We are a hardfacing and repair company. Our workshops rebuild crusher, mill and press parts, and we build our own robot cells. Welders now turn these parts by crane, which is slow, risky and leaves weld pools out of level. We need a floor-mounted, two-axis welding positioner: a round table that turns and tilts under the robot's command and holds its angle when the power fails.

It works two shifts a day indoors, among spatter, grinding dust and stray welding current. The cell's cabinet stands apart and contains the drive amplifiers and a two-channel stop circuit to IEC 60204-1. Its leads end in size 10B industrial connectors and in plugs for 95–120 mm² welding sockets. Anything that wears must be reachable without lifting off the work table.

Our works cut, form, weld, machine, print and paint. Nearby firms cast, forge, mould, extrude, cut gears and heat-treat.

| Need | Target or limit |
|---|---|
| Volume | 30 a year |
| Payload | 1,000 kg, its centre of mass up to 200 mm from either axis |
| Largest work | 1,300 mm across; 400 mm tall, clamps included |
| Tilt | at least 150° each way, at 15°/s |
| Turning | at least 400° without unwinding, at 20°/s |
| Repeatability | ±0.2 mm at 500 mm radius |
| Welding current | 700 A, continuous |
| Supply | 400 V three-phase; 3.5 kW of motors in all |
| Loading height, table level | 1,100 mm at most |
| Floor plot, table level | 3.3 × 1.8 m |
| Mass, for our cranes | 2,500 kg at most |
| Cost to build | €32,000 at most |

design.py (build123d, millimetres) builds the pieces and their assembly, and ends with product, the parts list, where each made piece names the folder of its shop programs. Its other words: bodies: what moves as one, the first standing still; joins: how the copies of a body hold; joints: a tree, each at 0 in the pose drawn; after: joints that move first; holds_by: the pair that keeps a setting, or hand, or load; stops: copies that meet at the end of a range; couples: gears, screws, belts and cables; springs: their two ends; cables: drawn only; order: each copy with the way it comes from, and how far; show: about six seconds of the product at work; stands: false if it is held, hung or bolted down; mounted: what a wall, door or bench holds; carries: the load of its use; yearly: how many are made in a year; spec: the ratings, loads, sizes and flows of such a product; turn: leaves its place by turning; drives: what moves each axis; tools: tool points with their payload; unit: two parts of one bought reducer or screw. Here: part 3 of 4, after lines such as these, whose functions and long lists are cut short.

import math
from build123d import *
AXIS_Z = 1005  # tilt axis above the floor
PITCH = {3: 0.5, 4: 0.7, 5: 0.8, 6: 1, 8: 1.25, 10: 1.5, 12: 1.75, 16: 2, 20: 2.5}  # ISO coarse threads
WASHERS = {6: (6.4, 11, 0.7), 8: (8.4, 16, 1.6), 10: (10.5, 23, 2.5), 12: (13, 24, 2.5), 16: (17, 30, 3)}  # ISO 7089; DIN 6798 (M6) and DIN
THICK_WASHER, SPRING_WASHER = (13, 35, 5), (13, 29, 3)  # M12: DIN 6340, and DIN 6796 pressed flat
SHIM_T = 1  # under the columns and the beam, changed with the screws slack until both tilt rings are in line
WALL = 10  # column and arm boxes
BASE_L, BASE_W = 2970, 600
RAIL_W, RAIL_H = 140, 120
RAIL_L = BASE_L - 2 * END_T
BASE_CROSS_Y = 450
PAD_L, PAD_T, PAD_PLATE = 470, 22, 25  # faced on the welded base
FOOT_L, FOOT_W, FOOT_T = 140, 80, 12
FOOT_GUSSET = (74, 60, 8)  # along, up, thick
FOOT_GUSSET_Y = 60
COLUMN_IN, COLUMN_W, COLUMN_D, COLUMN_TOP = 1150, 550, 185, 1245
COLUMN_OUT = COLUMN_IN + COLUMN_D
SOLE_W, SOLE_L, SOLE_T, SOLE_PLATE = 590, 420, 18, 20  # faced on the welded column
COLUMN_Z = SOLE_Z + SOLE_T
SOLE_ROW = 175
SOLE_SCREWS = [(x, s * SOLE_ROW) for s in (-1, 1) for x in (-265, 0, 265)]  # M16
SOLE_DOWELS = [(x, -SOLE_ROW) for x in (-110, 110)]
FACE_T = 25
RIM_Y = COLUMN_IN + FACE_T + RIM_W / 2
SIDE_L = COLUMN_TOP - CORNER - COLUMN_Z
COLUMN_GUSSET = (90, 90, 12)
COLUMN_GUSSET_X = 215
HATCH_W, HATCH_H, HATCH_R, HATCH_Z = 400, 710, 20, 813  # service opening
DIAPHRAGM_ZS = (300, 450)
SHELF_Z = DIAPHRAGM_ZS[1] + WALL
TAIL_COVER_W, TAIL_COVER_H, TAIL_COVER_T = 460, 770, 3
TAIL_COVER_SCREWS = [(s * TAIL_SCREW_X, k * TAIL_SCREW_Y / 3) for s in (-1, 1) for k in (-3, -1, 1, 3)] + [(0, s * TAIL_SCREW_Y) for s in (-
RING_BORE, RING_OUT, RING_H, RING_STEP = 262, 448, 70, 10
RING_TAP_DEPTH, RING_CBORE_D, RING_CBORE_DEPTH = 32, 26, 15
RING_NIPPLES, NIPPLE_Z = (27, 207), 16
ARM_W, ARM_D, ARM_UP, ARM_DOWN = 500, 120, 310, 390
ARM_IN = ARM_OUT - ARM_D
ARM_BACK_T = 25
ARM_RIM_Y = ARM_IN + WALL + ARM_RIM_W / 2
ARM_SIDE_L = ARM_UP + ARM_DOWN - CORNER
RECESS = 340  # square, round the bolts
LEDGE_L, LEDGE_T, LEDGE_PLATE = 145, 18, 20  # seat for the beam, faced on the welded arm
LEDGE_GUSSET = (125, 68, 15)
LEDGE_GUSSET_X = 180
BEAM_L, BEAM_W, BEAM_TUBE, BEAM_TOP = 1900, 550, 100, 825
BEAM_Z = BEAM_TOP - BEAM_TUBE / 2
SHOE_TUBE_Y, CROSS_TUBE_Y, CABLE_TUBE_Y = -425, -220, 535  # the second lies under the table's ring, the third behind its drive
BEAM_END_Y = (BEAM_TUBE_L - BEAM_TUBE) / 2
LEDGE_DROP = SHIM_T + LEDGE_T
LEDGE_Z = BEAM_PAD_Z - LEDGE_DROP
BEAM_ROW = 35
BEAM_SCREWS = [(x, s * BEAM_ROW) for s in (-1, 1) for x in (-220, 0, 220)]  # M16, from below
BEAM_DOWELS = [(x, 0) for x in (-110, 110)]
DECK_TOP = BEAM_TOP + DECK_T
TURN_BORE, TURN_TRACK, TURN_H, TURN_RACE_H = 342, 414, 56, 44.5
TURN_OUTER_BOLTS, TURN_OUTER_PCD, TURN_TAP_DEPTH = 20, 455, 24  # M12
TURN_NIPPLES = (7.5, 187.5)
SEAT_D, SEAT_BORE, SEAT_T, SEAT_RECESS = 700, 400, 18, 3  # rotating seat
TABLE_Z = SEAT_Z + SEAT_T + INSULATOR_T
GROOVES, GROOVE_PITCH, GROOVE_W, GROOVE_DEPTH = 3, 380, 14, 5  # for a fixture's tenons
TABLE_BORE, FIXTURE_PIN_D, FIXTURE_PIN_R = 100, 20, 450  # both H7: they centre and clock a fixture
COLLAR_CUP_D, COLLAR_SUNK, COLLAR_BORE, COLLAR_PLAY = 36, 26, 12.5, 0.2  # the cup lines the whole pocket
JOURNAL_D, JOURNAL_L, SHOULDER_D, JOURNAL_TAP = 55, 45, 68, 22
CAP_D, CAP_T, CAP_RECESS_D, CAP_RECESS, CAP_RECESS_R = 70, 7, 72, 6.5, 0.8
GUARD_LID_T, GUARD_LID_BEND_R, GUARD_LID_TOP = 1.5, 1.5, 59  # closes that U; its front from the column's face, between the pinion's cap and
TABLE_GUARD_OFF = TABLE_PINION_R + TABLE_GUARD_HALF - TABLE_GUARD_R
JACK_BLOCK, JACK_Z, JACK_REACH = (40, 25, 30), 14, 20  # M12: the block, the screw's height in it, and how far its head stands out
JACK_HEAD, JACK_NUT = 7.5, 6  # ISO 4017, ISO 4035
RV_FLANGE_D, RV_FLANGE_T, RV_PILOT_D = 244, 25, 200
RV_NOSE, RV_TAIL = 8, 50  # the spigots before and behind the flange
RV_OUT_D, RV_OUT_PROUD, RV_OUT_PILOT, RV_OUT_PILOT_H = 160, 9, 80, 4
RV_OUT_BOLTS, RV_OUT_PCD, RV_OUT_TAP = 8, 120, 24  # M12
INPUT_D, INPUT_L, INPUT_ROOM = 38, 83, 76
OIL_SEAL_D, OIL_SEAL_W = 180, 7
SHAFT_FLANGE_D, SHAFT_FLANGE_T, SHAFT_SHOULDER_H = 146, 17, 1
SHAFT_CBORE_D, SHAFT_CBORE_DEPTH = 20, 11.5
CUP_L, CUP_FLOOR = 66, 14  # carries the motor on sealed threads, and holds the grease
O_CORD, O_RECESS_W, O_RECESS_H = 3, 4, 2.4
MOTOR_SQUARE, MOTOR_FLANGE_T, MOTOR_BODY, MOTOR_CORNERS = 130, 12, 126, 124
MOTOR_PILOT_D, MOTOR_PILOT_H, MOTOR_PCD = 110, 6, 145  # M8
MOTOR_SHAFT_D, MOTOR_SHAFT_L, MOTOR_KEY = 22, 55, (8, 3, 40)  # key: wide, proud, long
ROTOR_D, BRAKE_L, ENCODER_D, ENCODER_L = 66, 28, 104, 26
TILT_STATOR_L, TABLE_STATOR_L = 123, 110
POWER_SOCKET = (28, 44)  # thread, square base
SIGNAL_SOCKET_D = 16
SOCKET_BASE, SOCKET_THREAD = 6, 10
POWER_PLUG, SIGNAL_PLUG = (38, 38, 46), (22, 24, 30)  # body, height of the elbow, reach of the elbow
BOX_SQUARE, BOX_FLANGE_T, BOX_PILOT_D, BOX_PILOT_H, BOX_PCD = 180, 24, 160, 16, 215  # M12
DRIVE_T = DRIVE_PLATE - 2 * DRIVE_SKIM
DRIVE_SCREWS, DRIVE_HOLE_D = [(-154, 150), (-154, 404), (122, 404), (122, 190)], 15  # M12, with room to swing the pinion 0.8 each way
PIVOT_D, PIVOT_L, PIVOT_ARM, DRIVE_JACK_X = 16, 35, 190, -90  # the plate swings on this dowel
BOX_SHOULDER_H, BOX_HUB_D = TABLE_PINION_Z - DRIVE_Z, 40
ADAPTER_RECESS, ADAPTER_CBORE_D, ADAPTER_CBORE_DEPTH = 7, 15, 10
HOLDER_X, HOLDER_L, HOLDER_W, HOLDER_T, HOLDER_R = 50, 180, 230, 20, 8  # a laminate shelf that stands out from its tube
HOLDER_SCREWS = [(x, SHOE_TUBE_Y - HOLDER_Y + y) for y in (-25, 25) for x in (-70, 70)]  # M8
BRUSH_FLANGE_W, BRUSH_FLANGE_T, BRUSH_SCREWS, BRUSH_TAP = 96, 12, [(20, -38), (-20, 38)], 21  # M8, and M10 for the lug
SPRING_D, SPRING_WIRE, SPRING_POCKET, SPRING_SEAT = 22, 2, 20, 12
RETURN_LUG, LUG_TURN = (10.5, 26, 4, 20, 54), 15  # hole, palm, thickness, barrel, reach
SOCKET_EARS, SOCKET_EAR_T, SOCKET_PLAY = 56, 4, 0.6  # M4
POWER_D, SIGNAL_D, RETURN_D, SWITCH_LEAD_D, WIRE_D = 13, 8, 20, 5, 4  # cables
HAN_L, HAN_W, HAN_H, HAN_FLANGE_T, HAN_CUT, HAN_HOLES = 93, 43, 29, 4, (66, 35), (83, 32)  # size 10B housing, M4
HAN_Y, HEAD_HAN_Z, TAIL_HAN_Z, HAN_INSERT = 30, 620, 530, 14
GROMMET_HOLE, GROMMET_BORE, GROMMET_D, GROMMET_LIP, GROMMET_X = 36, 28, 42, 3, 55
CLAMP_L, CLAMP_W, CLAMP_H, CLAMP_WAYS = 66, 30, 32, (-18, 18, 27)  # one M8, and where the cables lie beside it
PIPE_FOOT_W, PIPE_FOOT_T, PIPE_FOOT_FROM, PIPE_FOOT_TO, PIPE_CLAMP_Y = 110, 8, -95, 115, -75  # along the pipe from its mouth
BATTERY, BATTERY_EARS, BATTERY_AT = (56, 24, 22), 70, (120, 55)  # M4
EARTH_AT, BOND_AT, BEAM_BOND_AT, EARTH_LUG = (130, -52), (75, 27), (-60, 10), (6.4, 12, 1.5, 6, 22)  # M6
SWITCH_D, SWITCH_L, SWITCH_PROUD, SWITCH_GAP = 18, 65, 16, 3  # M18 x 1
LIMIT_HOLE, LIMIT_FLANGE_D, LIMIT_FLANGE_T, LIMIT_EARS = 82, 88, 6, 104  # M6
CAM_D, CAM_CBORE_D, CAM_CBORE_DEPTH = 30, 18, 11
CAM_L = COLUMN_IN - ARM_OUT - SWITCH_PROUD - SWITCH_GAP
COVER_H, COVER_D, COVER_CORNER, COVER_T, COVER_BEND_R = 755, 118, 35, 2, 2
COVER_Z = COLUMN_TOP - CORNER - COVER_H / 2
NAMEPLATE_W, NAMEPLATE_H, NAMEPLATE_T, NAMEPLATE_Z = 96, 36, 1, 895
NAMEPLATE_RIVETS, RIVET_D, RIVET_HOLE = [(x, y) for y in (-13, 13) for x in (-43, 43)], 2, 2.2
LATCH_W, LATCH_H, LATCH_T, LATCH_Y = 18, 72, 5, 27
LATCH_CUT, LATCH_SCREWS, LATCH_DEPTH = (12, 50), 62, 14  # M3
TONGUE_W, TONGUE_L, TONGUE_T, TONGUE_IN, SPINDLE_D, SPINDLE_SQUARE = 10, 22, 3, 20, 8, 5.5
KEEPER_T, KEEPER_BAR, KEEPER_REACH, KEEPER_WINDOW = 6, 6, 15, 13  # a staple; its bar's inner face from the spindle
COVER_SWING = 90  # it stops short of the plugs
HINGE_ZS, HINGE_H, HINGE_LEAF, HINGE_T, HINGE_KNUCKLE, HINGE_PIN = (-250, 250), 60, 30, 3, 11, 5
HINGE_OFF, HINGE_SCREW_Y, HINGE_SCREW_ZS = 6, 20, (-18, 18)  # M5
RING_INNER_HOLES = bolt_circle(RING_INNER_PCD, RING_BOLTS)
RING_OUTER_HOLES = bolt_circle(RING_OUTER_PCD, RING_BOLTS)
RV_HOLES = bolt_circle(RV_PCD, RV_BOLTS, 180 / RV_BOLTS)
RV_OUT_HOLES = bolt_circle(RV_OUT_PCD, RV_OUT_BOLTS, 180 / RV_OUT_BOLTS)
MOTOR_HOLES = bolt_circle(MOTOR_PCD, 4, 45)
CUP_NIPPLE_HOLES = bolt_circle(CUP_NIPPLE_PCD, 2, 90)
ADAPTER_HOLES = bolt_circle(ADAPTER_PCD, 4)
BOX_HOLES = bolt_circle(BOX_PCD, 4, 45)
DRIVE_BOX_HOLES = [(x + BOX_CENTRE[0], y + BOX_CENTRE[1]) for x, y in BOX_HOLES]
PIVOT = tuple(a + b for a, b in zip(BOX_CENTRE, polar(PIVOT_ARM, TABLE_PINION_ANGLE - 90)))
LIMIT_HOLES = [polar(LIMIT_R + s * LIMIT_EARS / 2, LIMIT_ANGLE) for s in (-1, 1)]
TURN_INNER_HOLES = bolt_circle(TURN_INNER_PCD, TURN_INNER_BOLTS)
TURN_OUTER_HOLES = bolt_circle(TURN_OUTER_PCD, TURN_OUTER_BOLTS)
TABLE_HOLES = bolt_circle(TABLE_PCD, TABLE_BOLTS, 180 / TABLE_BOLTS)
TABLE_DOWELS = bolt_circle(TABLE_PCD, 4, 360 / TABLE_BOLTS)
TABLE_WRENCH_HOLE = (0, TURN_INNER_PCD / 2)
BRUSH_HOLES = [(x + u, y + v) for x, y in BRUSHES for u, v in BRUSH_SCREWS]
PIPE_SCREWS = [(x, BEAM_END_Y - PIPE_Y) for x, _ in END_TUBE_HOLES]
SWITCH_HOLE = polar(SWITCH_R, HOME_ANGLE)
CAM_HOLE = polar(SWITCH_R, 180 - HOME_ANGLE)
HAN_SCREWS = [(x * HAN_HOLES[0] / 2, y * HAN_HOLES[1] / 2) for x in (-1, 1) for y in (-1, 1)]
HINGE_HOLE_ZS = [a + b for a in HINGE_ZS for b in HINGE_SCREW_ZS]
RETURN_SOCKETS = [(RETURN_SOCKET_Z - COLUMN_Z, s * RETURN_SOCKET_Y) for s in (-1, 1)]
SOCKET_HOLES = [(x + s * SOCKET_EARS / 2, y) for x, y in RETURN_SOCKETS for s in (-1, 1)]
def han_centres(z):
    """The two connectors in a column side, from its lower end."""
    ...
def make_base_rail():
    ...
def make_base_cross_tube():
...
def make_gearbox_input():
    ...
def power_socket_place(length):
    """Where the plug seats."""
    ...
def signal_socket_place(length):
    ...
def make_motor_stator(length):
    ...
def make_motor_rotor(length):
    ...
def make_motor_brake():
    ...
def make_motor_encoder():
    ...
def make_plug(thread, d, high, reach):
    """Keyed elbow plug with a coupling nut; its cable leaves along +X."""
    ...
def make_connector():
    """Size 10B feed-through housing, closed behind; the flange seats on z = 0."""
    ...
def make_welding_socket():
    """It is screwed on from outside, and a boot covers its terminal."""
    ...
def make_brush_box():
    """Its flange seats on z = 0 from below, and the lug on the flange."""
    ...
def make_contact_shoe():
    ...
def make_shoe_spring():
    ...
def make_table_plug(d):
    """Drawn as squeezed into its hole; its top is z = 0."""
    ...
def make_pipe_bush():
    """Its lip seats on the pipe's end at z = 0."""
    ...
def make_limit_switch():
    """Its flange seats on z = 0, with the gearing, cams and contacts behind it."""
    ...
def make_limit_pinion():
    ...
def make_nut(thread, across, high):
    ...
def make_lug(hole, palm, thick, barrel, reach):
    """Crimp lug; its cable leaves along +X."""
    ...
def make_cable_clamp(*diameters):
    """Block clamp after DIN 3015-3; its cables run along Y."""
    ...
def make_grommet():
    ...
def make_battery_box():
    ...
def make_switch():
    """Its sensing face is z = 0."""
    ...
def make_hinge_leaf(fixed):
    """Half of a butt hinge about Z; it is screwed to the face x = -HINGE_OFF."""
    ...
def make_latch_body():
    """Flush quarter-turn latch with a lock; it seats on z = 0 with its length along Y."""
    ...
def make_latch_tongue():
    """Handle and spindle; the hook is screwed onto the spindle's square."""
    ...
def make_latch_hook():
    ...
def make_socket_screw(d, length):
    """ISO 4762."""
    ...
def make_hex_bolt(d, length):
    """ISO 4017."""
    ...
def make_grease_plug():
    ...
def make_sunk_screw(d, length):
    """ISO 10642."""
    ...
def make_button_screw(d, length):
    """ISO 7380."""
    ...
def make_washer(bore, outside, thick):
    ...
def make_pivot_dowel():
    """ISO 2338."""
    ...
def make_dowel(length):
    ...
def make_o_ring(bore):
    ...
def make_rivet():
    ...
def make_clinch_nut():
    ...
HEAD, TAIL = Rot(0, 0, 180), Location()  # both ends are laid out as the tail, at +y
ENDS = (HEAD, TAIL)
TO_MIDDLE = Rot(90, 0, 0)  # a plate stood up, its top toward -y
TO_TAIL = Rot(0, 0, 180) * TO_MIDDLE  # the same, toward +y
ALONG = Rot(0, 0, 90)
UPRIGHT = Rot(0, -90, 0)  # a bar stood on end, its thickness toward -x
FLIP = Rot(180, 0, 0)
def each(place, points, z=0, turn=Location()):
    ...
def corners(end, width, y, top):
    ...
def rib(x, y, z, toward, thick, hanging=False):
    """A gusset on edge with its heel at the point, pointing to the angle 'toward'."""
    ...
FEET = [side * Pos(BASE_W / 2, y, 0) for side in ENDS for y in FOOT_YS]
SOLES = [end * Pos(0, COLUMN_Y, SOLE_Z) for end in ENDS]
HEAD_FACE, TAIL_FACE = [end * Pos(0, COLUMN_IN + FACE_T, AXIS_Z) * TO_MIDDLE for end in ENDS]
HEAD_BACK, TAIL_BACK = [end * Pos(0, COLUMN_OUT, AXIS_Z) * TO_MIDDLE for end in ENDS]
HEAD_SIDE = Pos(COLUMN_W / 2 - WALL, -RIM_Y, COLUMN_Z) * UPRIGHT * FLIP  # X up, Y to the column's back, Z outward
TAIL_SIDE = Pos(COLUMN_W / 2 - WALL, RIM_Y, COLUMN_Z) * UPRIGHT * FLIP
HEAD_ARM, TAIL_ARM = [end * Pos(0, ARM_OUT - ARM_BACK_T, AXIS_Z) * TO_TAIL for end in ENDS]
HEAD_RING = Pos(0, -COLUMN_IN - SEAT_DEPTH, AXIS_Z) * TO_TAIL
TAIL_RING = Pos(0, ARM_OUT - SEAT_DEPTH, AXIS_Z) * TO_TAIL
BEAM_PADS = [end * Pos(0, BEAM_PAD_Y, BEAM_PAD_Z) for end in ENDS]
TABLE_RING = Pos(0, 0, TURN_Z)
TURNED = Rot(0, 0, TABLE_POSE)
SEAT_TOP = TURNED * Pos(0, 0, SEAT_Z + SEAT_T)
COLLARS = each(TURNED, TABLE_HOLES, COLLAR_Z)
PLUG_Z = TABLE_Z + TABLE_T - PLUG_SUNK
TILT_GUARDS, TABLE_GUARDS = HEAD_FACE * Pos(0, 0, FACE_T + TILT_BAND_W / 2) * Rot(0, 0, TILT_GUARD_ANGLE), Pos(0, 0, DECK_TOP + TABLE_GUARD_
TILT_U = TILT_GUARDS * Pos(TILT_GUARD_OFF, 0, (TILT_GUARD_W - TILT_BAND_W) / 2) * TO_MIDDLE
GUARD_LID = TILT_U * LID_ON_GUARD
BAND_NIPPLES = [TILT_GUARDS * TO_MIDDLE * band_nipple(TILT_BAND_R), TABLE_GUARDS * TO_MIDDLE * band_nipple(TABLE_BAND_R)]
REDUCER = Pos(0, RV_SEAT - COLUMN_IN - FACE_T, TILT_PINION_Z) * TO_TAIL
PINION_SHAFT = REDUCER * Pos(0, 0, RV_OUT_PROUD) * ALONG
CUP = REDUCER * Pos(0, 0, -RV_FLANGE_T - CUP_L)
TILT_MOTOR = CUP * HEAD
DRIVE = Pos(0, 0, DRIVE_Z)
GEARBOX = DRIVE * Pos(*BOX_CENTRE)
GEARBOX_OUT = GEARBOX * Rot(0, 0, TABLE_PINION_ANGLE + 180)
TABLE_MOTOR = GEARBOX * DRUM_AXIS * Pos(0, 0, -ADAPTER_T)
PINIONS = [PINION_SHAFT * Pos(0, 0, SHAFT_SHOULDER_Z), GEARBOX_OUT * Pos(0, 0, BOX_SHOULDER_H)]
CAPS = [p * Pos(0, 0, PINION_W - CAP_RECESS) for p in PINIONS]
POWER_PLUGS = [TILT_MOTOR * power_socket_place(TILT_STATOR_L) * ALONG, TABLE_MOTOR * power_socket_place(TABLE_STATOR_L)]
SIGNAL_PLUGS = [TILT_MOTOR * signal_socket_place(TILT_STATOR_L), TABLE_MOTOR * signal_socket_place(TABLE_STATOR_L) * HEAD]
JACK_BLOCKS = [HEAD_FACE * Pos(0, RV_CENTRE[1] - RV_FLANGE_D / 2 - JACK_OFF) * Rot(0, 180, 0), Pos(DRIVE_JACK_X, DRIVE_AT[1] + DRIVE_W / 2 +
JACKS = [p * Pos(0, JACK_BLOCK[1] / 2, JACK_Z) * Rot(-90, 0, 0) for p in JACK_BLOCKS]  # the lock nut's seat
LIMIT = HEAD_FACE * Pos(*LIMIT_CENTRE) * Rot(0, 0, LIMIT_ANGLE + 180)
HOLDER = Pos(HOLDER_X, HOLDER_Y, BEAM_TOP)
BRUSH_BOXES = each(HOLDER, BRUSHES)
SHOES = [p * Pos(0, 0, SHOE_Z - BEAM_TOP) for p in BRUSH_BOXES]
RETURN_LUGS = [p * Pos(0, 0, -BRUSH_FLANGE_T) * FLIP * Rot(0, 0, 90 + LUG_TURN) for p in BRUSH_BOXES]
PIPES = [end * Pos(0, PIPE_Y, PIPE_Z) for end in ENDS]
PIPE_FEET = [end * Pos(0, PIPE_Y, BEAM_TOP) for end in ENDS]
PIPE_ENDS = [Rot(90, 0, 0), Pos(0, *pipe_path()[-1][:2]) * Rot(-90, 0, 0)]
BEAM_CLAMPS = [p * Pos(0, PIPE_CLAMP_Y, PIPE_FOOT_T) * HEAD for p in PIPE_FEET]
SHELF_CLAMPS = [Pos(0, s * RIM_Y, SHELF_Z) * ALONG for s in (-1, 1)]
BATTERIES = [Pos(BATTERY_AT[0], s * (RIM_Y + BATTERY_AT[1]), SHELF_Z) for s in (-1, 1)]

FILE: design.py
EARTHS = [*[Pos(EARTH_AT[0], s * (RIM_Y + EARTH_AT[1]), SHELF_Z) for s in (-1, 1)], Pos(BOND_AT[0], RIM_Y + BOND_AT[1], SHELF_Z) * HEAD,
          Pos(BEAM_BOND_AT[0], CABLE_TUBE_Y + BEAM_BOND_AT[1], BEAM_TOP) * ALONG]  # both columns, and both ends of the cradle's bond
CONNECTORS = each(HEAD_SIDE, han_centres(HEAD_HAN_Z), WALL) + each(TAIL_SIDE, han_centres(TAIL_HAN_Z), WALL)[::-1]  # power, signal
WELDING_SOCKETS = each(HEAD_SIDE, RETURN_SOCKETS, WALL)
SWITCH = TAIL_FACE * Pos(*SWITCH_HOLE, FACE_T + SWITCH_PROUD)
CAM = TAIL_ARM * Pos(*CAM_HOLE, ARM_BACK_T)

COVER = Pos(0, -COLUMN_OUT - COVER_D, COVER_Z) * TO_TAIL
NAMEPLATE = Pos(0, -COLUMN_OUT - COVER_D, NAMEPLATE_Z) * TO_MIDDLE
LATCH = Pos(-COLUMN_W / 2, -COLUMN_OUT - LATCH_Y, COVER_Z) * Rot(0, 0, -90) * TO_MIDDLE
HINGES = [Pos(COLUMN_W / 2 + HINGE_OFF, -COLUMN_OUT, COVER_Z + z) for z in HINGE_ZS]
TAIL_COVER = Pos(0, COLUMN_OUT, HATCH_Z) * TO_TAIL


def hinge_screws(side, x):
    return [Pos(x, side * HINGE_SCREW_Y - COLUMN_OUT, COVER_Z + z) for z in HINGE_HOLE_ZS]


if __name__ == "__main__":
    base_rail, base_cross_tube, base_end, column_pad, foot, foot_gusset = make_base_rail(), make_base_cross_tube(), make_base_end(), make_column_pad(), make_foot(), make_foot_gusset()
    sole, column_side, column_corner, column_top, diaphragm, column_gusset = make_column_sole(), make_column_side(), make_column_corner(), make_column_top(), make_diaphragm(), make_column_gusset()
    arm_front, arm_side, arm_corner, arm_rail, arm_bottom, recess_side = make_arm_front(), make_arm_side(), make_arm_corner(), make_arm_rail(), make_arm_bottom(), make_recess_side()
    beam_seat, seat_gusset, beam_tube, beam_end_tube, beam_end, beam_pad = make_beam_seat(), make_seat_gusset(), make_beam_tube(), make_beam_end_tube(), make_beam_end(), make_beam_pad()

    pinion, pinion_key, pinion_cap, collar, table_dowel, lid = make_pinion(), make_pinion_key(), make_pinion_cap(), make_table_collar(), make_table_dowel(), make_cover_lid()
    ring_inner, nipple, brake, encoder, connector, welding_socket = make_tilt_ring_inner(), make_grease_nipple(), make_motor_brake(), make_motor_encoder(), make_connector(), make_welding_socket()
    power_plug, signal_plug = make_plug(POWER_SOCKET[0], *POWER_PLUG), make_plug(SIGNAL_SOCKET_D, *SIGNAL_PLUG)
    return_lug, earth_lug, return_clamp, motor_clamp = make_lug(*RETURN_LUG), make_lug(*EARTH_LUG), make_cable_clamp(RETURN_D, RETURN_D), make_cable_clamp(POWER_D, SIGNAL_D, WIRE_D)
    grommet, battery, cable_pipe, pipe_foot, pipe_bush = make_grommet(), make_battery_box(), make_cable_pipe(), make_pipe_foot(), make_pipe_bush()
    brush_box, contact_shoe, spring, pocket_plug = make_brush_box(), make_contact_shoe(), make_shoe_spring(), make_table_plug(COLLAR_CUP_D)
    jack_block, jack_screw, jack_nut = make_jack_block(), make_hex_bolt(12, 35), make_nut(12, 18, JACK_NUT)
    fixed_leaf, moving_leaf, rivet, clinch_nut = make_hinge_leaf(True), make_hinge_leaf(False), make_rivet(), make_clinch_nut()
    inner_seal, outer_seal = [make_lip_seal(*seal) for seal in TILT_SEALS]
    column_shim, beam_shim, long_dowel, short_dowel = make_column_shim(), make_beam_shim(), make_dowel(40), make_dowel(35)
    washer, thick_washer, spring_washer = {d: make_washer(*sizes) for d, sizes in WASHERS.items()}, make_washer(*THICK_WASHER), make_washer(*SPRING_WASHER)
    socket = {size: make_socket_screw(*size) for size in [(16, 40), (16, 50), (16, 65), (12, 25), (12, 40), (12, 60), (10, 25), (10, 50), (10, 110), (8, 20), (8, 25), (8, 30), (8, 40),
                                                          (6, 10), (6, 16), (6, 40), (4, 8), (4, 12), (3, 6)]}
    sunk = {size: make_sunk_screw(*size) for size in [(12, 35), (12, 40), (10, 25)]}
    button = {size: make_button_screw(*size) for size in [(6, 12), (5, 10)]}

    assembly = Compound(children=[
        *[Pos(s * (BASE_W - RAIL_W) / 2, 0, RAIL_H / 2) * ALONG * base_rail for s in (-1, 1)],  # Base rail
        *[Pos(0, y, RAIL_H / 2) * base_cross_tube for y in ((RAIL_W - RAIL_L) / 2, -BASE_CROSS_Y, BASE_CROSS_Y, (RAIL_L - RAIL_W) / 2)],  # Base cross tube
        *[end * Pos(0, BASE_L / 2, 0) * TO_MIDDLE * base_end for end in ENDS],  # Base end
        *[p * Pos(0, 0, -PAD_T - SHIM_T) * column_pad for p in SOLES],  # Column pad
        *[p * foot for p in FEET],  # Foot
        *[p * rib(0, s * FOOT_GUSSET_Y, FOOT_T, 0, FOOT_GUSSET[2]) * foot_gusset for p in FEET for s in (-1, 1)],  # Foot gusset

        *[p * side * Pos(0, SOLE_ROW, -SHIM_T) * column_shim for p in SOLES for side in ENDS],  # Column shim
        *[p * sole for p in SOLES],  # Column sole
        HEAD_FACE * make_head_face(),  # Head face-1
        TILT_U * make_tilt_guard(),  # Tilt guard-1
        TILT_GUARDS * TO_MIDDLE * make_tilt_band(),  # Tilt band-1
        TAIL_FACE * make_tail_face(),  # Tail face-1
        HEAD_BACK * make_head_back(),  # Head back-1
        TAIL_BACK * make_tail_back(),  # Tail back-1
        *[Pos(WALL - COLUMN_W / 2, s * RIM_Y, COLUMN_Z + SIDE_L / 2) * UPRIGHT * column_side for s in (-1, 1)],  # Column side
        HEAD_SIDE * make_head_socket_side(),  # Head socket side-1
        TAIL_SIDE * make_tail_socket_side(),  # Tail socket side-1
        *[p * column_corner for end in ENDS for p in corners(end, COLUMN_W, RIM_Y, COLUMN_TOP)],  # Column corner
        *[end * Pos(0, RIM_Y, COLUMN_TOP - WALL) * column_top for end in ENDS],  # Column top
        *[Pos(0, -RIM_Y, z + WALL) * FLIP * diaphragm for z in DIAPHRAGM_ZS],  # Diaphragm
        *[Pos(0, RIM_Y, z) * diaphragm for z in DIAPHRAGM_ZS],  # Diaphragm
        *[end * rib(s * COLUMN_GUSSET_X, y, COLUMN_Z, a, COLUMN_GUSSET[2]) * column_gusset for end in ENDS for y, a in ((COLUMN_IN, -90), (COLUMN_OUT, 90)) for s in (-1, 1)],  # Column gusset
        *[p * long_dowel for s in SOLES for p in each(s, SOLE_DOWELS, -PAD_T)],  # Column dowel
        *[p * washer[16] for s in SOLES for p in each(s, SOLE_SCREWS, SOLE_T)],  # Frame washer
        *[p * socket[16, 40] for s in SOLES for p in each(s, SOLE_SCREWS, SOLE_T + WASHERS[16][2])],  # Frame screw
        TAIL_COVER * make_tail_cover(),  # Tail cover-1
        *[p * button[6, 12] for p in each(TAIL_COVER, TAIL_COVER_SCREWS, TAIL_COVER_T)],  # Tail cover screw

        HEAD_RING * ring_inner,  # Head ring inner-1
        HEAD_RING * make_tilt_ring_outer(True),  # Head ring gear-1
        HEAD_RING * inner_seal,  # Head inner seal-1
        HEAD_RING * outer_seal,  # Head outer seal-1
        TAIL_RING * ring_inner,  # Tail ring inner-1
        TAIL_RING * make_tilt_ring_outer(False),  # Tail ring outer-1
        TAIL_RING * inner_seal,  # Tail inner seal-1
        TAIL_RING * outer_seal,  # Tail outer seal-1
        *[p * washer[16] for plate in (HEAD_FACE, TAIL_ARM) for p in each(plate, RING_INNER_HOLES, 0, FLIP)],  # Race washer
        *[p * socket[16, 50] for plate in (HEAD_FACE, TAIL_ARM) for p in each(plate, RING_INNER_HOLES, -WASHERS[16][2], FLIP)],  # Inner race screw
        *[p * socket[16, 65] for ring in (HEAD_RING, TAIL_RING) for p in each(ring, RING_OUTER_HOLES, RING_STEP + RING_CBORE_DEPTH, FLIP)],  # Outer race screw
        *[ring * nipple_place(RING_BORE, a) * nipple for ring in (HEAD_RING, TAIL_RING) for a in RING_NIPPLES],  # Grease nipple

        HEAD_ARM * make_head_arm_back(),  # Head arm back-1
        TAIL_ARM * make_tail_arm_back(),  # Tail arm back-1
        *[end * Pos(0, ARM_IN + WALL, AXIS_Z) * TO_MIDDLE * arm_front for end in ENDS],  # Arm front
        *[end * Pos(x, ARM_RIM_Y, AXIS_Z - ARM_DOWN + ARM_SIDE_L / 2) * UPRIGHT * arm_side for end in ENDS for x in (WALL - ARM_W / 2, ARM_W / 2)],  # Arm side
        *[p * arm_corner for end in ENDS for p in corners(end, ARM_W, ARM_RIM_Y, AXIS_Z + ARM_UP)],  # Arm corner
        *[end * Pos(0, ARM_RIM_Y, AXIS_Z + z) * arm_rail for end in ENDS for z in (-RECESS / 2 - WALL, RECESS / 2, ARM_UP - WALL)],  # Arm rail
        *[end * Pos(0, ARM_RIM_Y, AXIS_Z - ARM_DOWN) * arm_bottom for end in ENDS],  # Arm bottom
        *[end * Pos(x, ARM_RIM_Y, AXIS_Z) * UPRIGHT * recess_side for end in ENDS for x in (-RECESS / 2, RECESS / 2 + WALL)],  # Recess side
        *[end * Pos(0, ARM_IN - LEDGE_L / 2, LEDGE_Z) * beam_seat for end in ENDS],  # Beam seat
        *[end * rib(s * LEDGE_GUSSET_X, ARM_IN, LEDGE_Z, -90, LEDGE_GUSSET[2], True) * seat_gusset for end in ENDS for s in (-1, 1)],  # Seat gusset
        CAM * make_switch_cam(),  # Switch cam-1
        CAM * Pos(0, 0, CAM_L - CAM_CBORE_DEPTH) * socket[10, 50],  # Cam screw-1

        *[Pos(s * (BEAM_W - BEAM_TUBE) / 2, 0, BEAM_Z) * ALONG * beam_tube for s in (-1, 1)],  # Beam tube
        *[end * Pos(0, BEAM_END_Y, BEAM_Z) * beam_end_tube for end in ENDS],  # Beam end tube
        Pos(0, SHOE_TUBE_Y, BEAM_Z) * make_beam_shoe_tube(),  # Beam shoe tube-1
        Pos(0, CROSS_TUBE_Y, BEAM_Z) * make_beam_cross_tube(),  # Beam cross tube-1
        Pos(0, CABLE_TUBE_Y, BEAM_Z) * make_beam_cable_tube(),  # Beam cable tube-1
        *[end * Pos(0, BEAM_L / 2, BEAM_Z) * TO_MIDDLE * beam_end for end in ENDS],  # Beam end
        *[p * beam_pad for p in BEAM_PADS],  # Beam pad
        Pos(0, 0, BEAM_TOP) * make_deck(),  # Deck-1
        TABLE_GUARDS * Pos(TABLE_GUARD_OFF, 0) * TO_MIDDLE * make_table_guard(),  # Table guard-1
        TABLE_GUARDS * TO_MIDDLE * make_table_band(),  # Table band-1
        *[p * side * Pos(0, BEAM_ROW, -SHIM_T) * beam_shim for p in BEAM_PADS for side in ENDS],  # Beam shim
        *[p * short_dowel for s in BEAM_PADS for p in each(s, BEAM_DOWELS, -LEDGE_DROP)],  # Beam dowel
        *[p * washer[16] for s in BEAM_PADS for p in each(s, BEAM_SCREWS, -LEDGE_DROP, FLIP)],  # Frame washer
        *[p * socket[16, 40] for s in BEAM_PADS for p in each(s, BEAM_SCREWS, -LEDGE_DROP - WASHERS[16][2], FLIP)],  # Frame screw

        REDUCER * make_reducer_case(),  # Reducer case-1
        REDUCER * ALONG * make_reducer_output(),  # Reducer output-1
        REDUCER * Pos(0, 0, RV_NOSE - OIL_SEAL_W) * make_oil_seal(),  # Reducer oil seal-1
        TILT_MOTOR * make_reducer_input(),  # Reducer input-1
        TILT_MOTOR * Pos(0, 0, INPUT_L) * socket[6, 40],  # Draw bolt-1
        PINION_SHAFT * make_pinion_shaft(),  # Pinion shaft-1
        *[p * socket[12, 25] for p in each(PINION_SHAFT, RV_OUT_HOLES, SHAFT_FLANGE_T - SHAFT_CBORE_DEPTH)],  # Shaft screw
        *[p * pinion for p in PINIONS],  # Pinion
        *[p * pinion_key for p in (*PINIONS, PINIONS[0] * HEAD)],  # Pinion key
        *[p * pinion_cap for p in CAPS],  # Pinion cap
        *[p * Pos(0, 0, CAP_T) * sunk[10, 25] for p in CAPS],  # Cap screw
        CUP * make_motor_cup(),  # Motor cup-1
        CUP * Pos(0, 0, CUP_L - O_RECESS_H / 2) * make_o_ring(RV_PILOT_D),  # Reducer O-ring-1
        CUP * Pos(0, 0, O_RECESS_H / 2) * make_o_ring(MOTOR_PILOT_D),  # Motor O-ring-1
        *[p * socket[10, 110] for p in each(CUP, RV_HOLES, 0, FLIP)],  # Reducer screw
        CUP * Pos(*CUP_NIPPLE_HOLES[0]) * FLIP * make_grease_plug(),  # Grease plug-1
        *[p * nipple for p in each(CUP, CUP_NIPPLE_HOLES[1:], 0, FLIP)],  # Grease nipple
        TILT_MOTOR * make_motor_stator(TILT_STATOR_L),  # Tilt stator-1
        TILT_MOTOR * make_motor_rotor(TILT_STATOR_L),  # Tilt rotor-1
        TILT_MOTOR * Pos(0, 0, -TILT_STATOR_L) * brake,  # Tilt brake-1
        TILT_MOTOR * Pos(0, 0, -TILT_STATOR_L - BRAKE_L) * encoder,  # Tilt encoder-1
        *[p * jack_block for p in JACK_BLOCKS],  # Jack block
        *[p * jack_nut for p in JACKS],  # Jack nut
        *[p * Pos(0, 0, JACK_REACH - JACK_HEAD) * jack_screw for p in JACKS],  # Jack screw
        LIMIT * make_limit_switch(),  # Limit switch-1
        LIMIT * make_limit_pinion(),  # Limit pinion-1
        *[p * socket[6, 16] for p in each(HEAD_FACE, LIMIT_HOLES, -LIMIT_FLANGE_T, FLIP)],  # Limit screw
        GUARD_LID * make_guard_lid(),  # Guard lid-1
        *[GUARD_LID * p * Pos(0, 0, GUARD_LID_T) * button[5, 10] for p in GUARD_SCREWS],  # Guard screw

        GEARBOX * make_gearbox_case(),  # Gearbox case-1
        GEARBOX_OUT * make_gearbox_output(),  # Gearbox output-1
        TABLE_MOTOR * make_gearbox_input(),  # Gearbox input-1
        DRIVE * make_drive_plate(),  # Drive plate-1
        *[p * sunk[12, 40] for p in each(DRIVE, DRIVE_BOX_HOLES, DRIVE_T)],  # Gearbox screw
        Pos(*PIVOT, DECK_TOP - PIVOT_L) * make_pivot_dowel(),  # Pivot dowel-1
        *[p * washer[12] for p in each(DRIVE, DRIVE_SCREWS, 0, FLIP)],  # Drive washer
        *[p * socket[12, 40] for p in each(DRIVE, DRIVE_SCREWS, -WASHERS[12][2], FLIP)],  # Drive screw
        TABLE_MOTOR * make_motor_flange(),  # Motor flange-1
        *[p * socket[8, 30] for p in each(TABLE_MOTOR, ADAPTER_HOLES, ADAPTER_CBORE_DEPTH, FLIP)],  # Flange screw
        TABLE_MOTOR * make_motor_stator(TABLE_STATOR_L),  # Table stator-1
        TABLE_MOTOR * make_motor_rotor(TABLE_STATOR_L),  # Table rotor-1
        TABLE_MOTOR * Pos(0, 0, -TABLE_STATOR_L) * brake,  # Table brake-1
        TABLE_MOTOR * Pos(0, 0, -TABLE_STATOR_L - BRAKE_L) * encoder,  # Table encoder-1
        *[p * washer[8] for motor in (TILT_MOTOR, TABLE_MOTOR) for p in each(motor, MOTOR_HOLES, -MOTOR_FLANGE_T, FLIP)],  # Motor washer
        *[p * socket[8, 25] for motor in (TILT_MOTOR, TABLE_MOTOR) for p in each(motor, MOTOR_HOLES, -MOTOR_FLANGE_T - WASHERS[8][2], FLIP)],  # Motor screw
        *[p * power_plug for p in POWER_PLUGS],  # Power plug
        *[p * signal_plug for p in SIGNAL_PLUGS],  # Encoder plug

        TABLE_RING * make_table_ring_inner(),  # Table ring inner-1
        TABLE_RING * TURNED * make_table_ring_gear(),  # Table ring gear-1
        TABLE_RING * make_lip_seal(*TURN_SEALS[0]),  # Table inner seal-1
        TABLE_RING * make_lip_seal(*TURN_SEALS[1]),  # Table outer seal-1
        *[TABLE_RING * nipple_place(TURN_BORE, a) * nipple for a in TURN_NIPPLES],  # Grease nipple
        *[p * socket[12, 60] for p in each(TABLE_RING, TURN_INNER_HOLES, TURN_RACE_H)],  # Table ring screw
        SEAT_TOP * Pos(0, 0, -SEAT_T) * make_rotating_seat(),  # Rotating seat-1
        *[p * sunk[12, 35] for p in each(SEAT_TOP, TURN_OUTER_HOLES)],  # Seat screw
        SEAT_TOP * make_table_insulator(),  # Table insulator-1
        TURNED * Pos(0, 0, TABLE_Z) * make_table(),  # Table-1
        *[p * table_dowel for p in each(SEAT_TOP, TABLE_DOWELS)],  # Table dowel
        *[p * collar for p in COLLARS],  # Table collar
        *[p * thick_washer for p in COLLARS],  # Table washer
        *[p * Pos(0, 0, THICK_WASHER[2]) * spring_washer for p in COLLARS],  # Table spring washer
        *[p * Pos(0, 0, THICK_WASHER[2] + SPRING_WASHER[2]) * socket[12, 40] for p in COLLARS],  # Table screw
        *[p * pocket_plug for p in each(TURNED, [*TABLE_HOLES, TABLE_WRENCH_HOLE], PLUG_Z)],  # Pocket plug
        Pos(0, 0, PLUG_Z - GROOVE_DEPTH) * make_table_plug(TABLE_BORE),  # Centre plug-1
        *[p * nipple for p in BAND_NIPPLES],  # Grease nipple

        HOLDER * make_shoe_holder(),  # Shoe holder-1
        *[p * washer[8] for p in each(HOLDER, HOLDER_SCREWS, HOLDER_T)],  # Holder washer
        *[p * socket[8, 30] for p in each(HOLDER, HOLDER_SCREWS, HOLDER_T + WASHERS[8][2])],  # Holder screw
        *[p * brush_box for p in BRUSH_BOXES],  # Brush box
        *[p * Pos(0, 0, SPRING_SEAT) * spring for p in BRUSH_BOXES],  # Shoe spring
        *[p * contact_shoe for p in SHOES],  # Contact shoe
        *[p * socket[8, 30] for p in each(HOLDER, BRUSH_HOLES, -BRUSH_FLANGE_T, FLIP)],  # Brush screw
        *[p * return_lug for p in RETURN_LUGS],  # Return lug
        *[p * Pos(0, 0, RETURN_LUG[2]) * washer[10] for p in RETURN_LUGS],  # Lug washer
        *[p * Pos(0, 0, RETURN_LUG[2] + WASHERS[10][2]) * socket[10, 25] for p in RETURN_LUGS],  # Lug screw
        *[p * welding_socket for p in WELDING_SOCKETS],  # Welding socket
        *[p * socket[4, 12] for p in each(HEAD_SIDE, SOCKET_HOLES, WALL + SOCKET_EAR_T)],  # Socket screw
        *[p * pipe_foot for p in PIPE_FEET],  # Pipe foot
        *[p * cable_pipe for p in PIPES],  # Cable pipe
        *[p * mouth * pipe_bush for p in PIPES for mouth in PIPE_ENDS],  # Pipe bush
        *[p * socket[8, 20] for foot_place in PIPE_FEET for p in each(foot_place, PIPE_SCREWS, PIPE_FOOT_T)],  # Pipe screw
        *[p * return_clamp for p in (BEAM_CLAMPS[0], SHELF_CLAMPS[0])],  # Return clamp
        *[p * motor_clamp for p in (BEAM_CLAMPS[1], SHELF_CLAMPS[1])],  # Motor cable clamp
        *[p * Pos(0, 0, CLAMP_H) * socket[8, 40] for p in BEAM_CLAMPS + SHELF_CLAMPS],  # Clamp screw
        *[Pos(GROMMET_X, CABLE_TUBE_Y + s * BEAM_TUBE / 2, BEAM_Z) * Rot(-90 * s, 0, 0) * grommet for s in (-1, 1)],  # Grommet
        *[p * connector for p in CONNECTORS[::2]],  # Power connector
        *[p * connector for p in CONNECTORS[1::2]],  # Signal connector
        *[p * socket[4, 12] for c in CONNECTORS for p in each(c, HAN_SCREWS, HAN_FLANGE_T)],  # Connector screw
        *[p * battery for p in BATTERIES],  # Encoder battery
        *[p * Pos(s * BATTERY_EARS / 2, 0, 3) * socket[4, 12] for p in BATTERIES for s in (-1, 1)],  # Battery screw
        *[p * earth_lug for p in EARTHS],  # Earth lug
        *[p * Pos(0, 0, EARTH_LUG[2]) * washer[6] for p in EARTHS],  # Earth washer
        *[p * Pos(0, 0, EARTH_LUG[2] + WASHERS[6][2]) * socket[6, 10] for p in EARTHS],  # Earth screw
        SWITCH * make_switch(),  # Tilt switch-1
        TAIL_FACE * Pos(*SWITCH_HOLE) * FLIP * make_nut(SWITCH_D, 24, 4),  # Switch nut-1

        COVER * make_drive_cover(),  # Drive cover-1
        *[Pos(0, -COLUMN_OUT - COVER_D, COVER_Z + z) * lid for z in (-COVER_H / 2, COVER_H / 2 - COVER_T)],  # Cover lid
        NAMEPLATE * make_nameplate(),  # Nameplate-1
        *[p * rivet for p in each(NAMEPLATE, NAMEPLATE_RIVETS, NAMEPLATE_T)],  # Nameplate rivet
        *[p * fixed_leaf for p in HINGES],  # Hinge fixed leaf
        *[p * moving_leaf for p in HINGES],  # Hinge moving leaf
        *[p * Rot(0, 90, 0) * button[5, 10] for s in (1, -1) for p in hinge_screws(s, COLUMN_W / 2 + HINGE_T)],  # Hinge screw
        *[p * UPRIGHT * clinch_nut for p in hinge_screws(-1, COLUMN_W / 2 - COVER_T)],  # Clinch nut
        LATCH * make_latch_body(),  # Latch body-1
        LATCH * make_latch_tongue(),  # Latch tongue-1

        LATCH * Pos(0, 0, -TONGUE_IN) * make_latch_hook(),  # Latch hook-1
        LATCH * Pos(0, 0, -TONGUE_IN - TONGUE_T) * FLIP * socket[4, 8],  # Hook screw-1
        *[LATCH * Pos(0, s * LATCH_SCREWS / 2, -COVER_T) * FLIP * socket[3, 6] for s in (-1, 1)],  # Latch screw
        Pos(TONGUE_IN + TONGUE_T / 2 - COLUMN_W / 2, -COLUMN_OUT, COVER_Z - KEEPER_T / 2) * Rot(0, 0, -90) * make_latch_keeper(),  # Latch keeper-1
    ])


# ================================================================ the product
def n(name, first=1, last=None):
    """The copies name-first to name-last."""
    return [f"{name}-{k}" for k in range(first, (last or first) + 1)]


def made(name, material, finish):
    return {name: {"folder": name.lower().replace(" ", "_"), "material": material, "finish": finish}}


def unit(bought, finish, grams, material="steel", **more):
    return {"bought": bought, "finish": finish, "material": material, "grams": grams, **more}


def thread(place, d, length, male=False, pitch=None):
    """A thread from the place along its -Z."""
    return {"male": male, "d": d, "pitch": pitch or PITCH[d], "from": spot(place), "to": spot(place, z=-length)}


def spot(place, x=0, y=0, z=0):
    return [round(v, 2) for v in (place * Pos(x, y, z)).position]


def way(place, x=0, y=0, z=0):
    return [round(b - a, 2) for a, b in zip(spot(place), spot(place, x, y, z))]


S235, LAMINATE = "mild steel S235", "phenolic laminate"
BLUE, ORANGE, BLACK, BRIGHT, OLIVE, BROWN = "#1272bd paint", "#d8482a paint", "blackened steel", "steel", "#9a9a62 paint", "#3d352e plastic"
WELDED = ["Base rail", "Base cross tube", "Base end", "Column pad", "Foot", "Foot gusset", "Column sole", "Head face", "Tail face", "Head back", "Tail back", "Column side",
          "Head socket side", "Tail socket side", "Column corner", "Column top", "Diaphragm", "Column gusset", "Tilt guard", "Latch keeper", "Head arm back", "Tail arm back", "Arm front",
          "Arm side", "Arm corner", "Arm rail", "Arm bottom", "Recess side", "Beam seat", "Seat gusset", "Beam tube", "Beam end tube", "Beam shoe tube", "Beam cable tube",
          "Beam cross tube", "Beam end", "Beam pad", "Deck", "Table guard", "Tilt band", "Table band", "Jack block", "Cable pipe", "Pipe foot"]

HEAD_BEARING = "sealed four-point ball slewing ring 262 x 475 x 70, f7 spigots, induction-hardened external gear module 5, 93 teeth"
TAIL_BEARING = "sealed four-point ball slewing ring 262 x 448 x 70, f7 spigots"
TABLE_BEARING = "sealed four-point ball slewing ring 342 x 505 x 56, f7 spigots, induction-hardened external gear module 5, 99 teeth"
TILT_REDUCER = "cycloidal reducer size 110, 161:1, 1078 Nm, with oil seal and input gear"
TABLE_GEARBOX = "right-angle planetary gearbox, tapped 180 flange, 55 shaft, 120:1, 700 Nm, 15 kN radial, 3 arcmin"
LIMIT_SWITCH = "geared cam limit switch 10:1, IP65, four positive-opening contacts 24 V 1 A, with its 14-tooth pinion"
EARTH_BRUSH = "sprung welding earth brush, copper-graphite 50 x 40, 400 A, 75 N, in its box"
TILT_SERVO = "AC servo motor 400 V 2 kW 9.55 Nm 2000 rpm, 3000 at most, 130 flange, with shaft seal, thermal protector, 24 V 13.7 Nm brake and absolute encoder"
TABLE_SERVO = "AC servo motor 400 V 1.5 kW 7.16 Nm 2000 rpm, 3000 at most, 130 flange, with shaft seal, thermal protector, 24 V 13.7 Nm brake and absolute encoder"
BUTT_HINGE, COVER_LATCH = f"butt hinge 60 x 60 with a stop at {COVER_SWING} degrees", "flush quarter-turn latch with key lock and detent"
ORIGIN = Location()
RING_THREADS = [thread(p, 16, RING_TAP_DEPTH) for p in each(ORIGIN, RING_INNER_HOLES, 0, FLIP)] + [thread(nipple_place(RING_BORE, a), 8, 8) for a in RING_NIPPLES]


def servo(name, bought, length, stator_grams, rotor_grams):
    return {
        f"{name} stator": unit(bought, "black paint", stator_grams, threads=[thread(power_socket_place(length) * FLIP, POWER_SOCKET[0], SOCKET_THREAD, True, 1.5)]),
        f"{name} rotor": unit(bought, BRIGHT, rotor_grams, threads=[thread(Pos(0, 0, MOTOR_SHAFT_L), 6, 16)]),
        f"{name} brake": unit(bought, "black paint", 1500),
        f"{name} encoder": unit(bought, "black paint", 400, "aluminium", threads=[thread(signal_socket_place(-BRAKE_L) * FLIP, SIGNAL_SOCKET_D, SOCKET_THREAD, True, 1)]),
    }


pieces = {
    **{name: entry for welded in WELDED for name, entry in made(welded, S235, BLUE).items()},
    **made("Column shim", "steel DC01", BRIGHT),
    **made("Beam shim", "steel DC01", BRIGHT),
    **made("Tail cover", "steel DC01", BLUE),
    **made("Drive cover", "steel DC01", ORANGE),
    **made("Cover lid", "steel DC01", ORANGE),
    **made("Nameplate", "brass C260", "brass"),
    **made("Table", S235, BRIGHT),
    **made("Rotating seat", S235, BLACK),
    **made("Table insulator", LAMINATE, BROWN),
    **made("Table collar", LAMINATE, BROWN),
    **made("Table dowel", LAMINATE, BROWN),
    **made("Shoe holder", LAMINATE, BROWN),
    **made("Drive plate", S235, BLACK),
    **made("Pinion", "case-hardening steel 16MnCr5", BRIGHT),
    **made("Pinion shaft", "alloy steel 42CrMo4", BLACK),
    **made("Pinion cap", "steel C45", BLACK),
    **made("Motor cup", "steel C45", BLACK),
    **made("Motor flange", "steel C45", BLACK),
    **made("Switch cam", "free-cutting steel 11SMnPb30", BLACK),
    **made("Guard lid", "steel DC01", BLUE),
    "Head ring inner": unit(HEAD_BEARING, "dark grey paint", 19000, threads=RING_THREADS),
    "Head ring gear": unit(HEAD_BEARING, BRIGHT, 27000),
    "Tail ring inner": unit(TAIL_BEARING, "dark grey paint", 19000, threads=RING_THREADS),
    "Tail ring outer": unit(TAIL_BEARING, "dark grey paint", 22000),
    "Table ring inner": unit(TABLE_BEARING, BRIGHT, 13500, threads=[thread(nipple_place(TURN_BORE, a), 8, 8) for a in TURN_NIPPLES]),
    "Table ring gear": unit(TABLE_BEARING, BRIGHT, 17500, threads=[thread(p, 12, TURN_TAP_DEPTH) for p in each(ORIGIN, TURN_OUTER_HOLES, TURN_H)]),
    **{f"{ring} {race} seal": unit(bought, "black rubber", 30, "rubber NBR")
       for ring, bought in (("Head", HEAD_BEARING), ("Tail", TAIL_BEARING), ("Table", TABLE_BEARING)) for race in ("inner", "outer")},
    "Reducer oil seal": unit(TILT_REDUCER, "black rubber", 60, "rubber NBR"),
    "Reducer case": unit(TILT_REDUCER, BLACK, 6400),
    "Reducer output": unit(TILT_REDUCER, BRIGHT, 11000, threads=[thread(p, 12, RV_OUT_TAP) for p in each(ORIGIN, RV_OUT_HOLES, RV_OUT_PROUD)]),
    "Reducer input": unit(TILT_REDUCER, BRIGHT, 500),
    "Gearbox case": unit(TABLE_GEARBOX, "#deddd6 paint", 31000, threads=[*[thread(p, 8, 16) for p in each(DRUM_AXIS, ADAPTER_HOLES, 0, FLIP)],
                                                                         *[thread(p, 12, BOX_FLANGE_T) for p in each(ORIGIN, BOX_HOLES)]]),
    "Gearbox output": unit(TABLE_GEARBOX, BRIGHT, 7000, threads=[thread(Pos(0, 0, BOX_SHOULDER_H + JOURNAL_L), 10, JOURNAL_TAP)]),
    "Gearbox input": unit(TABLE_GEARBOX, BRIGHT, 1600),
    **servo("Tilt", TILT_SERVO, TILT_STATOR_L, 5800, 2300),
    **servo("Table", TABLE_SERVO, TABLE_STATOR_L, 4700, 1800),
    "Power plug": unit("keyed elbow plug size 20, 6 poles, 23 A", OLIVE, 150, "aluminium", threads=[thread(FLIP, POWER_SOCKET[0], SOCKET_THREAD + 1, pitch=1.5)]),
    "Encoder plug": unit("keyed elbow plug M16, 8 poles", "black paint", 50, "aluminium", threads=[thread(FLIP, SIGNAL_SOCKET_D, SOCKET_THREAD + 1, pitch=1)]),
    "Power connector": unit("feed-through connector size 10B, closed housing with glands, IP65, 10 poles and earth, 500 V 16 A", "grey paint", 320, "aluminium"),
    "Signal connector": unit("feed-through connector size 10B, closed housing with glands, IP65, 42 poles, 10 A", "grey paint", 300, "aluminium"),
    "Welding socket": unit("flanged welding panel socket 95-120, 500 A, insulated, with terminal boot", "black plastic", 240, "brass"),
    "Brush box": unit(EARTH_BRUSH, "brass", 1400, "brass", threads=[thread(Pos(0, 0, -BRUSH_FLANGE_T) * FLIP, 10, BRUSH_TAP)]),
    "Contact shoe": unit(EARTH_BRUSH, "#5a4038 paint", 550, "copper-graphite"),
    "Shoe spring": unit(EARTH_BRUSH, "stainless steel", 20, "stainless steel"),
    "Limit switch": unit(LIMIT_SWITCH, "#d9b310 plastic", 750, "aluminium"),
    "Limit pinion": unit(LIMIT_SWITCH, "black plastic", 150, "PA6"),
    "Pocket plug": unit("silicone plug for a 36 hole", "#a5442f rubber", 10, "silicone"),
    "Centre plug": unit("silicone plug for a 100 hole", "#a5442f rubber", 60, "silicone"),
    "Pipe bush": unit("conduit end bush for 50 x 2 tube", "black plastic", 6, "PA6"),
    "Table washer": unit("thick washer DIN 6340 M12", BLACK, 32),
    "Table spring washer": unit("conical spring washer DIN 6796 M12", BLACK, 12, "spring steel"),
    "Return lug": unit("crimp lug 120 mm2, M10", "tin", 70, "copper"),
    "Earth lug": unit("crimp lug 4 mm2, M6", "tin", 4, "copper"),
    "Return clamp": unit("twin cable clamp 2 x 20", "black plastic", 45, "PP"),
    "Motor cable clamp": unit("cable clamp for 13, 8 and 4", "black plastic", 50, "PP"),
    "Grommet": unit("rubber grommet 28 for a 36 hole", "black rubber", 9, "rubber"),
    "Encoder battery": unit("encoder battery box with a 3.6 V primary cell and its fuse", "black plastic", 40, "ABS"),
    "Tilt switch": unit("inductive proximity switch M18, 24 V, 5 mm", "nickel", 70, "brass", threads=[thread(ORIGIN, SWITCH_D, SWITCH_L, True, 1)]),
    "Switch nut": unit("lock nut M18 x 1", "nickel", 8, "brass", threads=[thread(FLIP, SWITCH_D, 4, pitch=1)]),
    "Grease nipple": unit("grease nipple DIN 71412 A, M8", "zinc steel", 4, threads=[thread(ORIGIN, 8, 5.5, True)]),
    "Grease plug": unit("screw plug M8 with sealing coat", "zinc steel", 3, threads=[thread(ORIGIN, 8, 8, True)]),
    "Lug washer": unit("conical spring washer DIN 6796 M10", "zinc steel", 6),
    "Earth washer": unit("serrated lock washer DIN 6798 M6", "zinc steel", 0.4),
    "Pinion key": unit("parallel key DIN 6885 16 x 10 x 40, C45, one end round", BRIGHT, 48),
    "Hinge fixed leaf": unit(BUTT_HINGE, "zinc steel", 65),
    "Hinge moving leaf": unit(BUTT_HINGE, "zinc steel", 45),
    "Latch body": unit(COVER_LATCH, "#e6e6e6 paint", 90, "zinc", threads=[thread(Pos(0, s * LATCH_SCREWS / 2, 0) * FLIP, 3, LATCH_T - 0.5) for s in (-1, 1)]),
    "Latch tongue": unit(COVER_LATCH, "#e6e6e6 paint", 22, "zinc", threads=[thread(Pos(0, 0, -TONGUE_IN - TONGUE_T) * FLIP, 4, 10)]),
    "Latch hook": unit("hook cam for a quarter-turn latch", "zinc steel", 10),
    "Reducer O-ring": {"bought": f"ORING {RV_PILOT_D}x{O_CORD}", "material": "rubber NBR"},
    "Motor O-ring": {"bought": f"ORING {MOTOR_PILOT_D}x{O_CORD}", "material": "rubber NBR"},
    "Column dowel": unit("slotted spring pin ISO 8752 12 x 40", BLUE, 22, "spring steel"),
    "Beam dowel": unit("slotted spring pin ISO 8752 12 x 35", BLACK, 19, "spring steel"),
    "Frame washer": {"bought": "ISO7089 M16", "finish": BLUE},
    "Frame screw": {"bought": "ISO4762 M16x40", "finish": BLUE},
    "Race washer": {"bought": "ISO7089 M16", "finish": BLUE},  # 300 HV, on masked metal
    "Inner race screw": {"bought": "ISO4762 M16x50", "finish": BLUE},
    "Motor washer": {"bought": "ISO7089 M8"},
    "Holder washer": {"bought": "ISO7089 M8"},
    "Drive washer": {"bought": "ISO7089 M12"},
    "Pivot dowel": {"bought": f"ISO2338 {PIVOT_D}x{PIVOT_L}"},
    "Jack nut": {"bought": "ISO4035 M12", "finish": BLACK},
    "Nameplate rivet": {"bought": "RIVET 2x3", "finish": "brass"},
    "Clinch nut": {"bought": "CLINCH M5"},
    **{name: {"bought": size, "finish": BLACK} for name, size in {
        "Outer race screw": "ISO4762 M16x65", "Table ring screw": "ISO4762 M12x60", "Table screw": "ISO4762 M12x40", "Shaft screw": "ISO4762 M12x25",
        "Reducer screw": "ISO4762 M10x110", "Cam screw": "ISO4762 M10x50", "Lug screw": "ISO4762 M10x25", "Holder screw": "ISO4762 M8x30", "Clamp screw": "ISO4762 M8x40",
        "Flange screw": "ISO4762 M8x30", "Motor screw": "ISO4762 M8x25", "Draw bolt": "ISO4762 M6x40", "Earth screw": "ISO4762 M6x10", "Connector screw": "ISO4762 M4x12",
        "Battery screw": "ISO4762 M4x12", "Latch screw": "ISO4762 M3x6", "Seat screw": "ISO10642 M12x35", "Gearbox screw": "ISO10642 M12x40", "Cap screw": "ISO10642 M10x25",
        "Drive screw": "ISO4762 M12x40", "Jack screw": "ISO4017 M12x35", "Brush screw": "ISO4762 M8x30", "Pipe screw": "ISO4762 M8x20", "Limit screw": "ISO4762 M6x16",
        "Socket screw": "ISO4762 M4x12", "Hook screw": "ISO4762 M4x8", "Tail cover screw": "ISO7380 M6x12", "Hinge screw": "ISO7380 M5x10", "Guard screw": "ISO7380 M5x10"}.items()},
}
pieces["Tail face"]["threads"] = [thread(Pos(*SWITCH_HOLE, FACE_T), SWITCH_D, FACE_T, pitch=1)]

UP, DOWN, LEFT, RIGHT, NEAR, FAR = [0, 0, 1], [0, 0, -1], [-1, 0, 0], [1, 0, 0], [0, -1, 0], [0, 1, 0]
END_NAMES, INWARD, OUTWARD = {1: "Head", 2: "Tail"}, {1: FAR, 2: NEAR}, {1: NEAR, 2: FAR}


def put(copies, side=None, travel=60):
    copies = [copies] if isinstance(copies, str) else copies
    return {"put": copies, "from": side, "travel": travel} if side else {"put": copies}


def welds(copies, *onto):
    """MAG fillet and butt welds; the covers are TIG welded."""
    return [[a, b, "weld"] for a in copies for b in onto]


def of_end(name, k, count):
    return n(name, (k - 1) * count + 1, k * count)


def seals(ring):
    return [f"{ring} inner seal-1", f"{ring} outer seal-1"]


def column_welds(k):
    face, back, sides = f"{END_NAMES[k]} face-1", f"{END_NAMES[k]} back-1", [f"Column side-{k}", f"{END_NAMES[k]} socket side-1"]
    gussets = of_end("Column gusset", k, 4)
    return (welds([face, back, *sides, *gussets], f"Column sole-{k}") + welds([*sides, *of_end("Column corner", k, 2), f"Column top-{k}"], face, back)
            + welds(of_end("Diaphragm", k, 2), face, *sides) + welds(gussets[:2], face) + welds(gussets[2:], back))


def column_steps(k, face):
    gussets = of_end("Column gusset", k, 4)
    return [put(f"Column sole-{k}"), put(face, UP), put([f"Column side-{k}", f"{END_NAMES[k]} socket side-1"], OUTWARD[k]),
            put(of_end("Diaphragm", k, 2), OUTWARD[k], 200), put(of_end("Column corner", k, 2), OUTWARD[k], 200), put(f"Column top-{k}", UP),
            put(f"{END_NAMES[k]} back-1", OUTWARD[k]), put(gussets, UP)]


def shelf_steps(k, clamp, earths):
    """In through the column's back, and down onto the upper diaphragm."""
    path = [[0, 0, 50], [250 * v for v in OUTWARD[k]]]
    return [{"put": [clamp, f"Encoder battery-{k}", *n("Earth lug", *earths)], "path": path},
            {"put": n("Earth washer", *earths), "path": path},
            {"put": [f"Clamp screw-{k + 2}", *of_end("Battery screw", k, 2), *n("Earth screw", *earths)], "path": path}]


def pipe_steps(k):
    """Built aside, then slid out along the beam into its bore."""
    bushes = of_end("Pipe bush", k, 2)
    return [{"group": f"pipe weldment {k}", "steps": [put(f"Pipe foot-{k}"), put(f"Cable pipe-{k}", UP)]},
            {"group": f"pipe {k}", "steps": [put(f"@pipe weldment {k}"), put(bushes[0], INWARD[k], 20), put(bushes[1], OUTWARD[k], 20)]},
            {"put": [f"@pipe {k}"], "path": [[0, 0, 75], [270 * v for v in INWARD[k]], [0, 0, 200]]}, put(of_end("Pipe screw", k, 2), UP)]


def arm_rim(k):
    return [*of_end("Arm rail", k, 3), *of_end("Recess side", k, 2), *of_end("Arm side", k, 2), *of_end("Arm corner", k, 2), f"Arm bottom-{k}"]


def arm_welds(k):
    return (welds(arm_rim(k), f"{END_NAMES[k]} arm back-1", f"Arm front-{k}") + welds([f"Beam seat-{k}"], f"Arm front-{k}")
            + welds(of_end("Seat gusset", k, 2), f"Arm front-{k}", f"Beam seat-{k}"))


def arm_steps(k):
    rails = of_end("Arm rail", k, 3)
    rim = [rails[:2], of_end("Recess side", k, 2), of_end("Arm side", k, 2), [f"Arm bottom-{k}"], of_end("Arm corner", k, 2), rails[2:]]
    return [put(f"{END_NAMES[k]} arm back-1"), *[put(bars, INWARD[k], 120) for bars in rim], put(f"Arm front-{k}", INWARD[k]),
            put(f"Beam seat-{k}", INWARD[k]), put(of_end("Seat gusset", k, 2), DOWN)]


BEAM_CROSS_TUBES = ["Beam end tube-1", "Beam end tube-2", "Beam shoe tube-1", "Beam cross tube-1", "Beam cable tube-1"]
BEAM = [*n("Beam tube", 1, 2), *BEAM_CROSS_TUBES, *n("Beam end", 1, 2), *n("Beam pad", 1, 2), "Deck-1"]
TILT_SERVO_PARTS, TABLE_SERVO_PARTS = [[f"{axis} {part}-1" for part in ("stator", "rotor", "brake", "encoder")] for axis in ("Tilt", "Table")]

joins = [
    *welds(n("Base cross tube", 1, 4) + n("Base end", 1, 2) + n("Column pad", 1, 2), *n("Base rail", 1, 2)),
    *[j for k in (1, 2) for j in welds([f"Column pad-{k}"], f"Base cross tube-{3 * k - 2}")],
    *[j for k in (1, 2) for j in welds(of_end("Foot", k, 4) + of_end("Foot gusset", k, 8), f"Base rail-{k}")],
    *[j for k in range(1, 9) for j in welds(of_end("Foot gusset", k, 2), f"Foot-{k}")],
    *column_welds(1), *column_welds(2), *arm_welds(1), *arm_welds(2),
    *welds(BEAM[2:], *n("Beam tube", 1, 2)),
    *[j for k in (1, 2) for j in welds([f"Beam pad-{k}"], f"Beam end tube-{k}")],
    *welds(["Tilt guard-1", "Tilt band-1", "Jack block-1"], "Head face-1"), *welds(["Table guard-1", "Table band-1", "Jack block-2", "Beam cross tube-1", "Beam cable tube-1"], "Deck-1"),
    *welds(["Latch keeper-1"], "Head back-1"), *welds(n("Cover lid", 1, 2), "Drive cover-1"), *[j for k in (1, 2) for j in welds([f"Cable pipe-{k}"], f"Pipe foot-{k}")],
    ["Pinion-1", "Pinion shaft-1", "press"], ["Pinion-2", "Gearbox output-1", "press"], ["Pivot dowel-1", "Deck-1", "press"],
    *[[bush, f"Cable pipe-{k}", "press"] for k in (1, 2) for bush in of_end("Pipe bush", k, 2)],
    *[[plug, seat, "press"] for plug, seat in zip([*n("Pocket plug", 1, 13), "Centre plug-1"], [*n("Table collar", 1, 12), "Table-1", "Table-1"])],
    # The pins' holes are drilled through both plates together, once the cradle swings freely
    *[[d, f"{plate}-{k}", "press"] for k in (1, 2) for d in of_end("Column dowel", k, 2) for plate in ("Column pad", "Column sole")],
    *[[d, f"{plate}-{k}", "press"] for k in (1, 2) for d in of_end("Beam dowel", k, 2) for plate in ("Beam pad", "Beam seat")],
    *[[nut, "Drive cover-1", "press"] for nut in n("Clinch nut", 1, 4)],
    *[[g, "Beam cable tube-1", "snap"] for g in n("Grommet", 1, 2)],
]
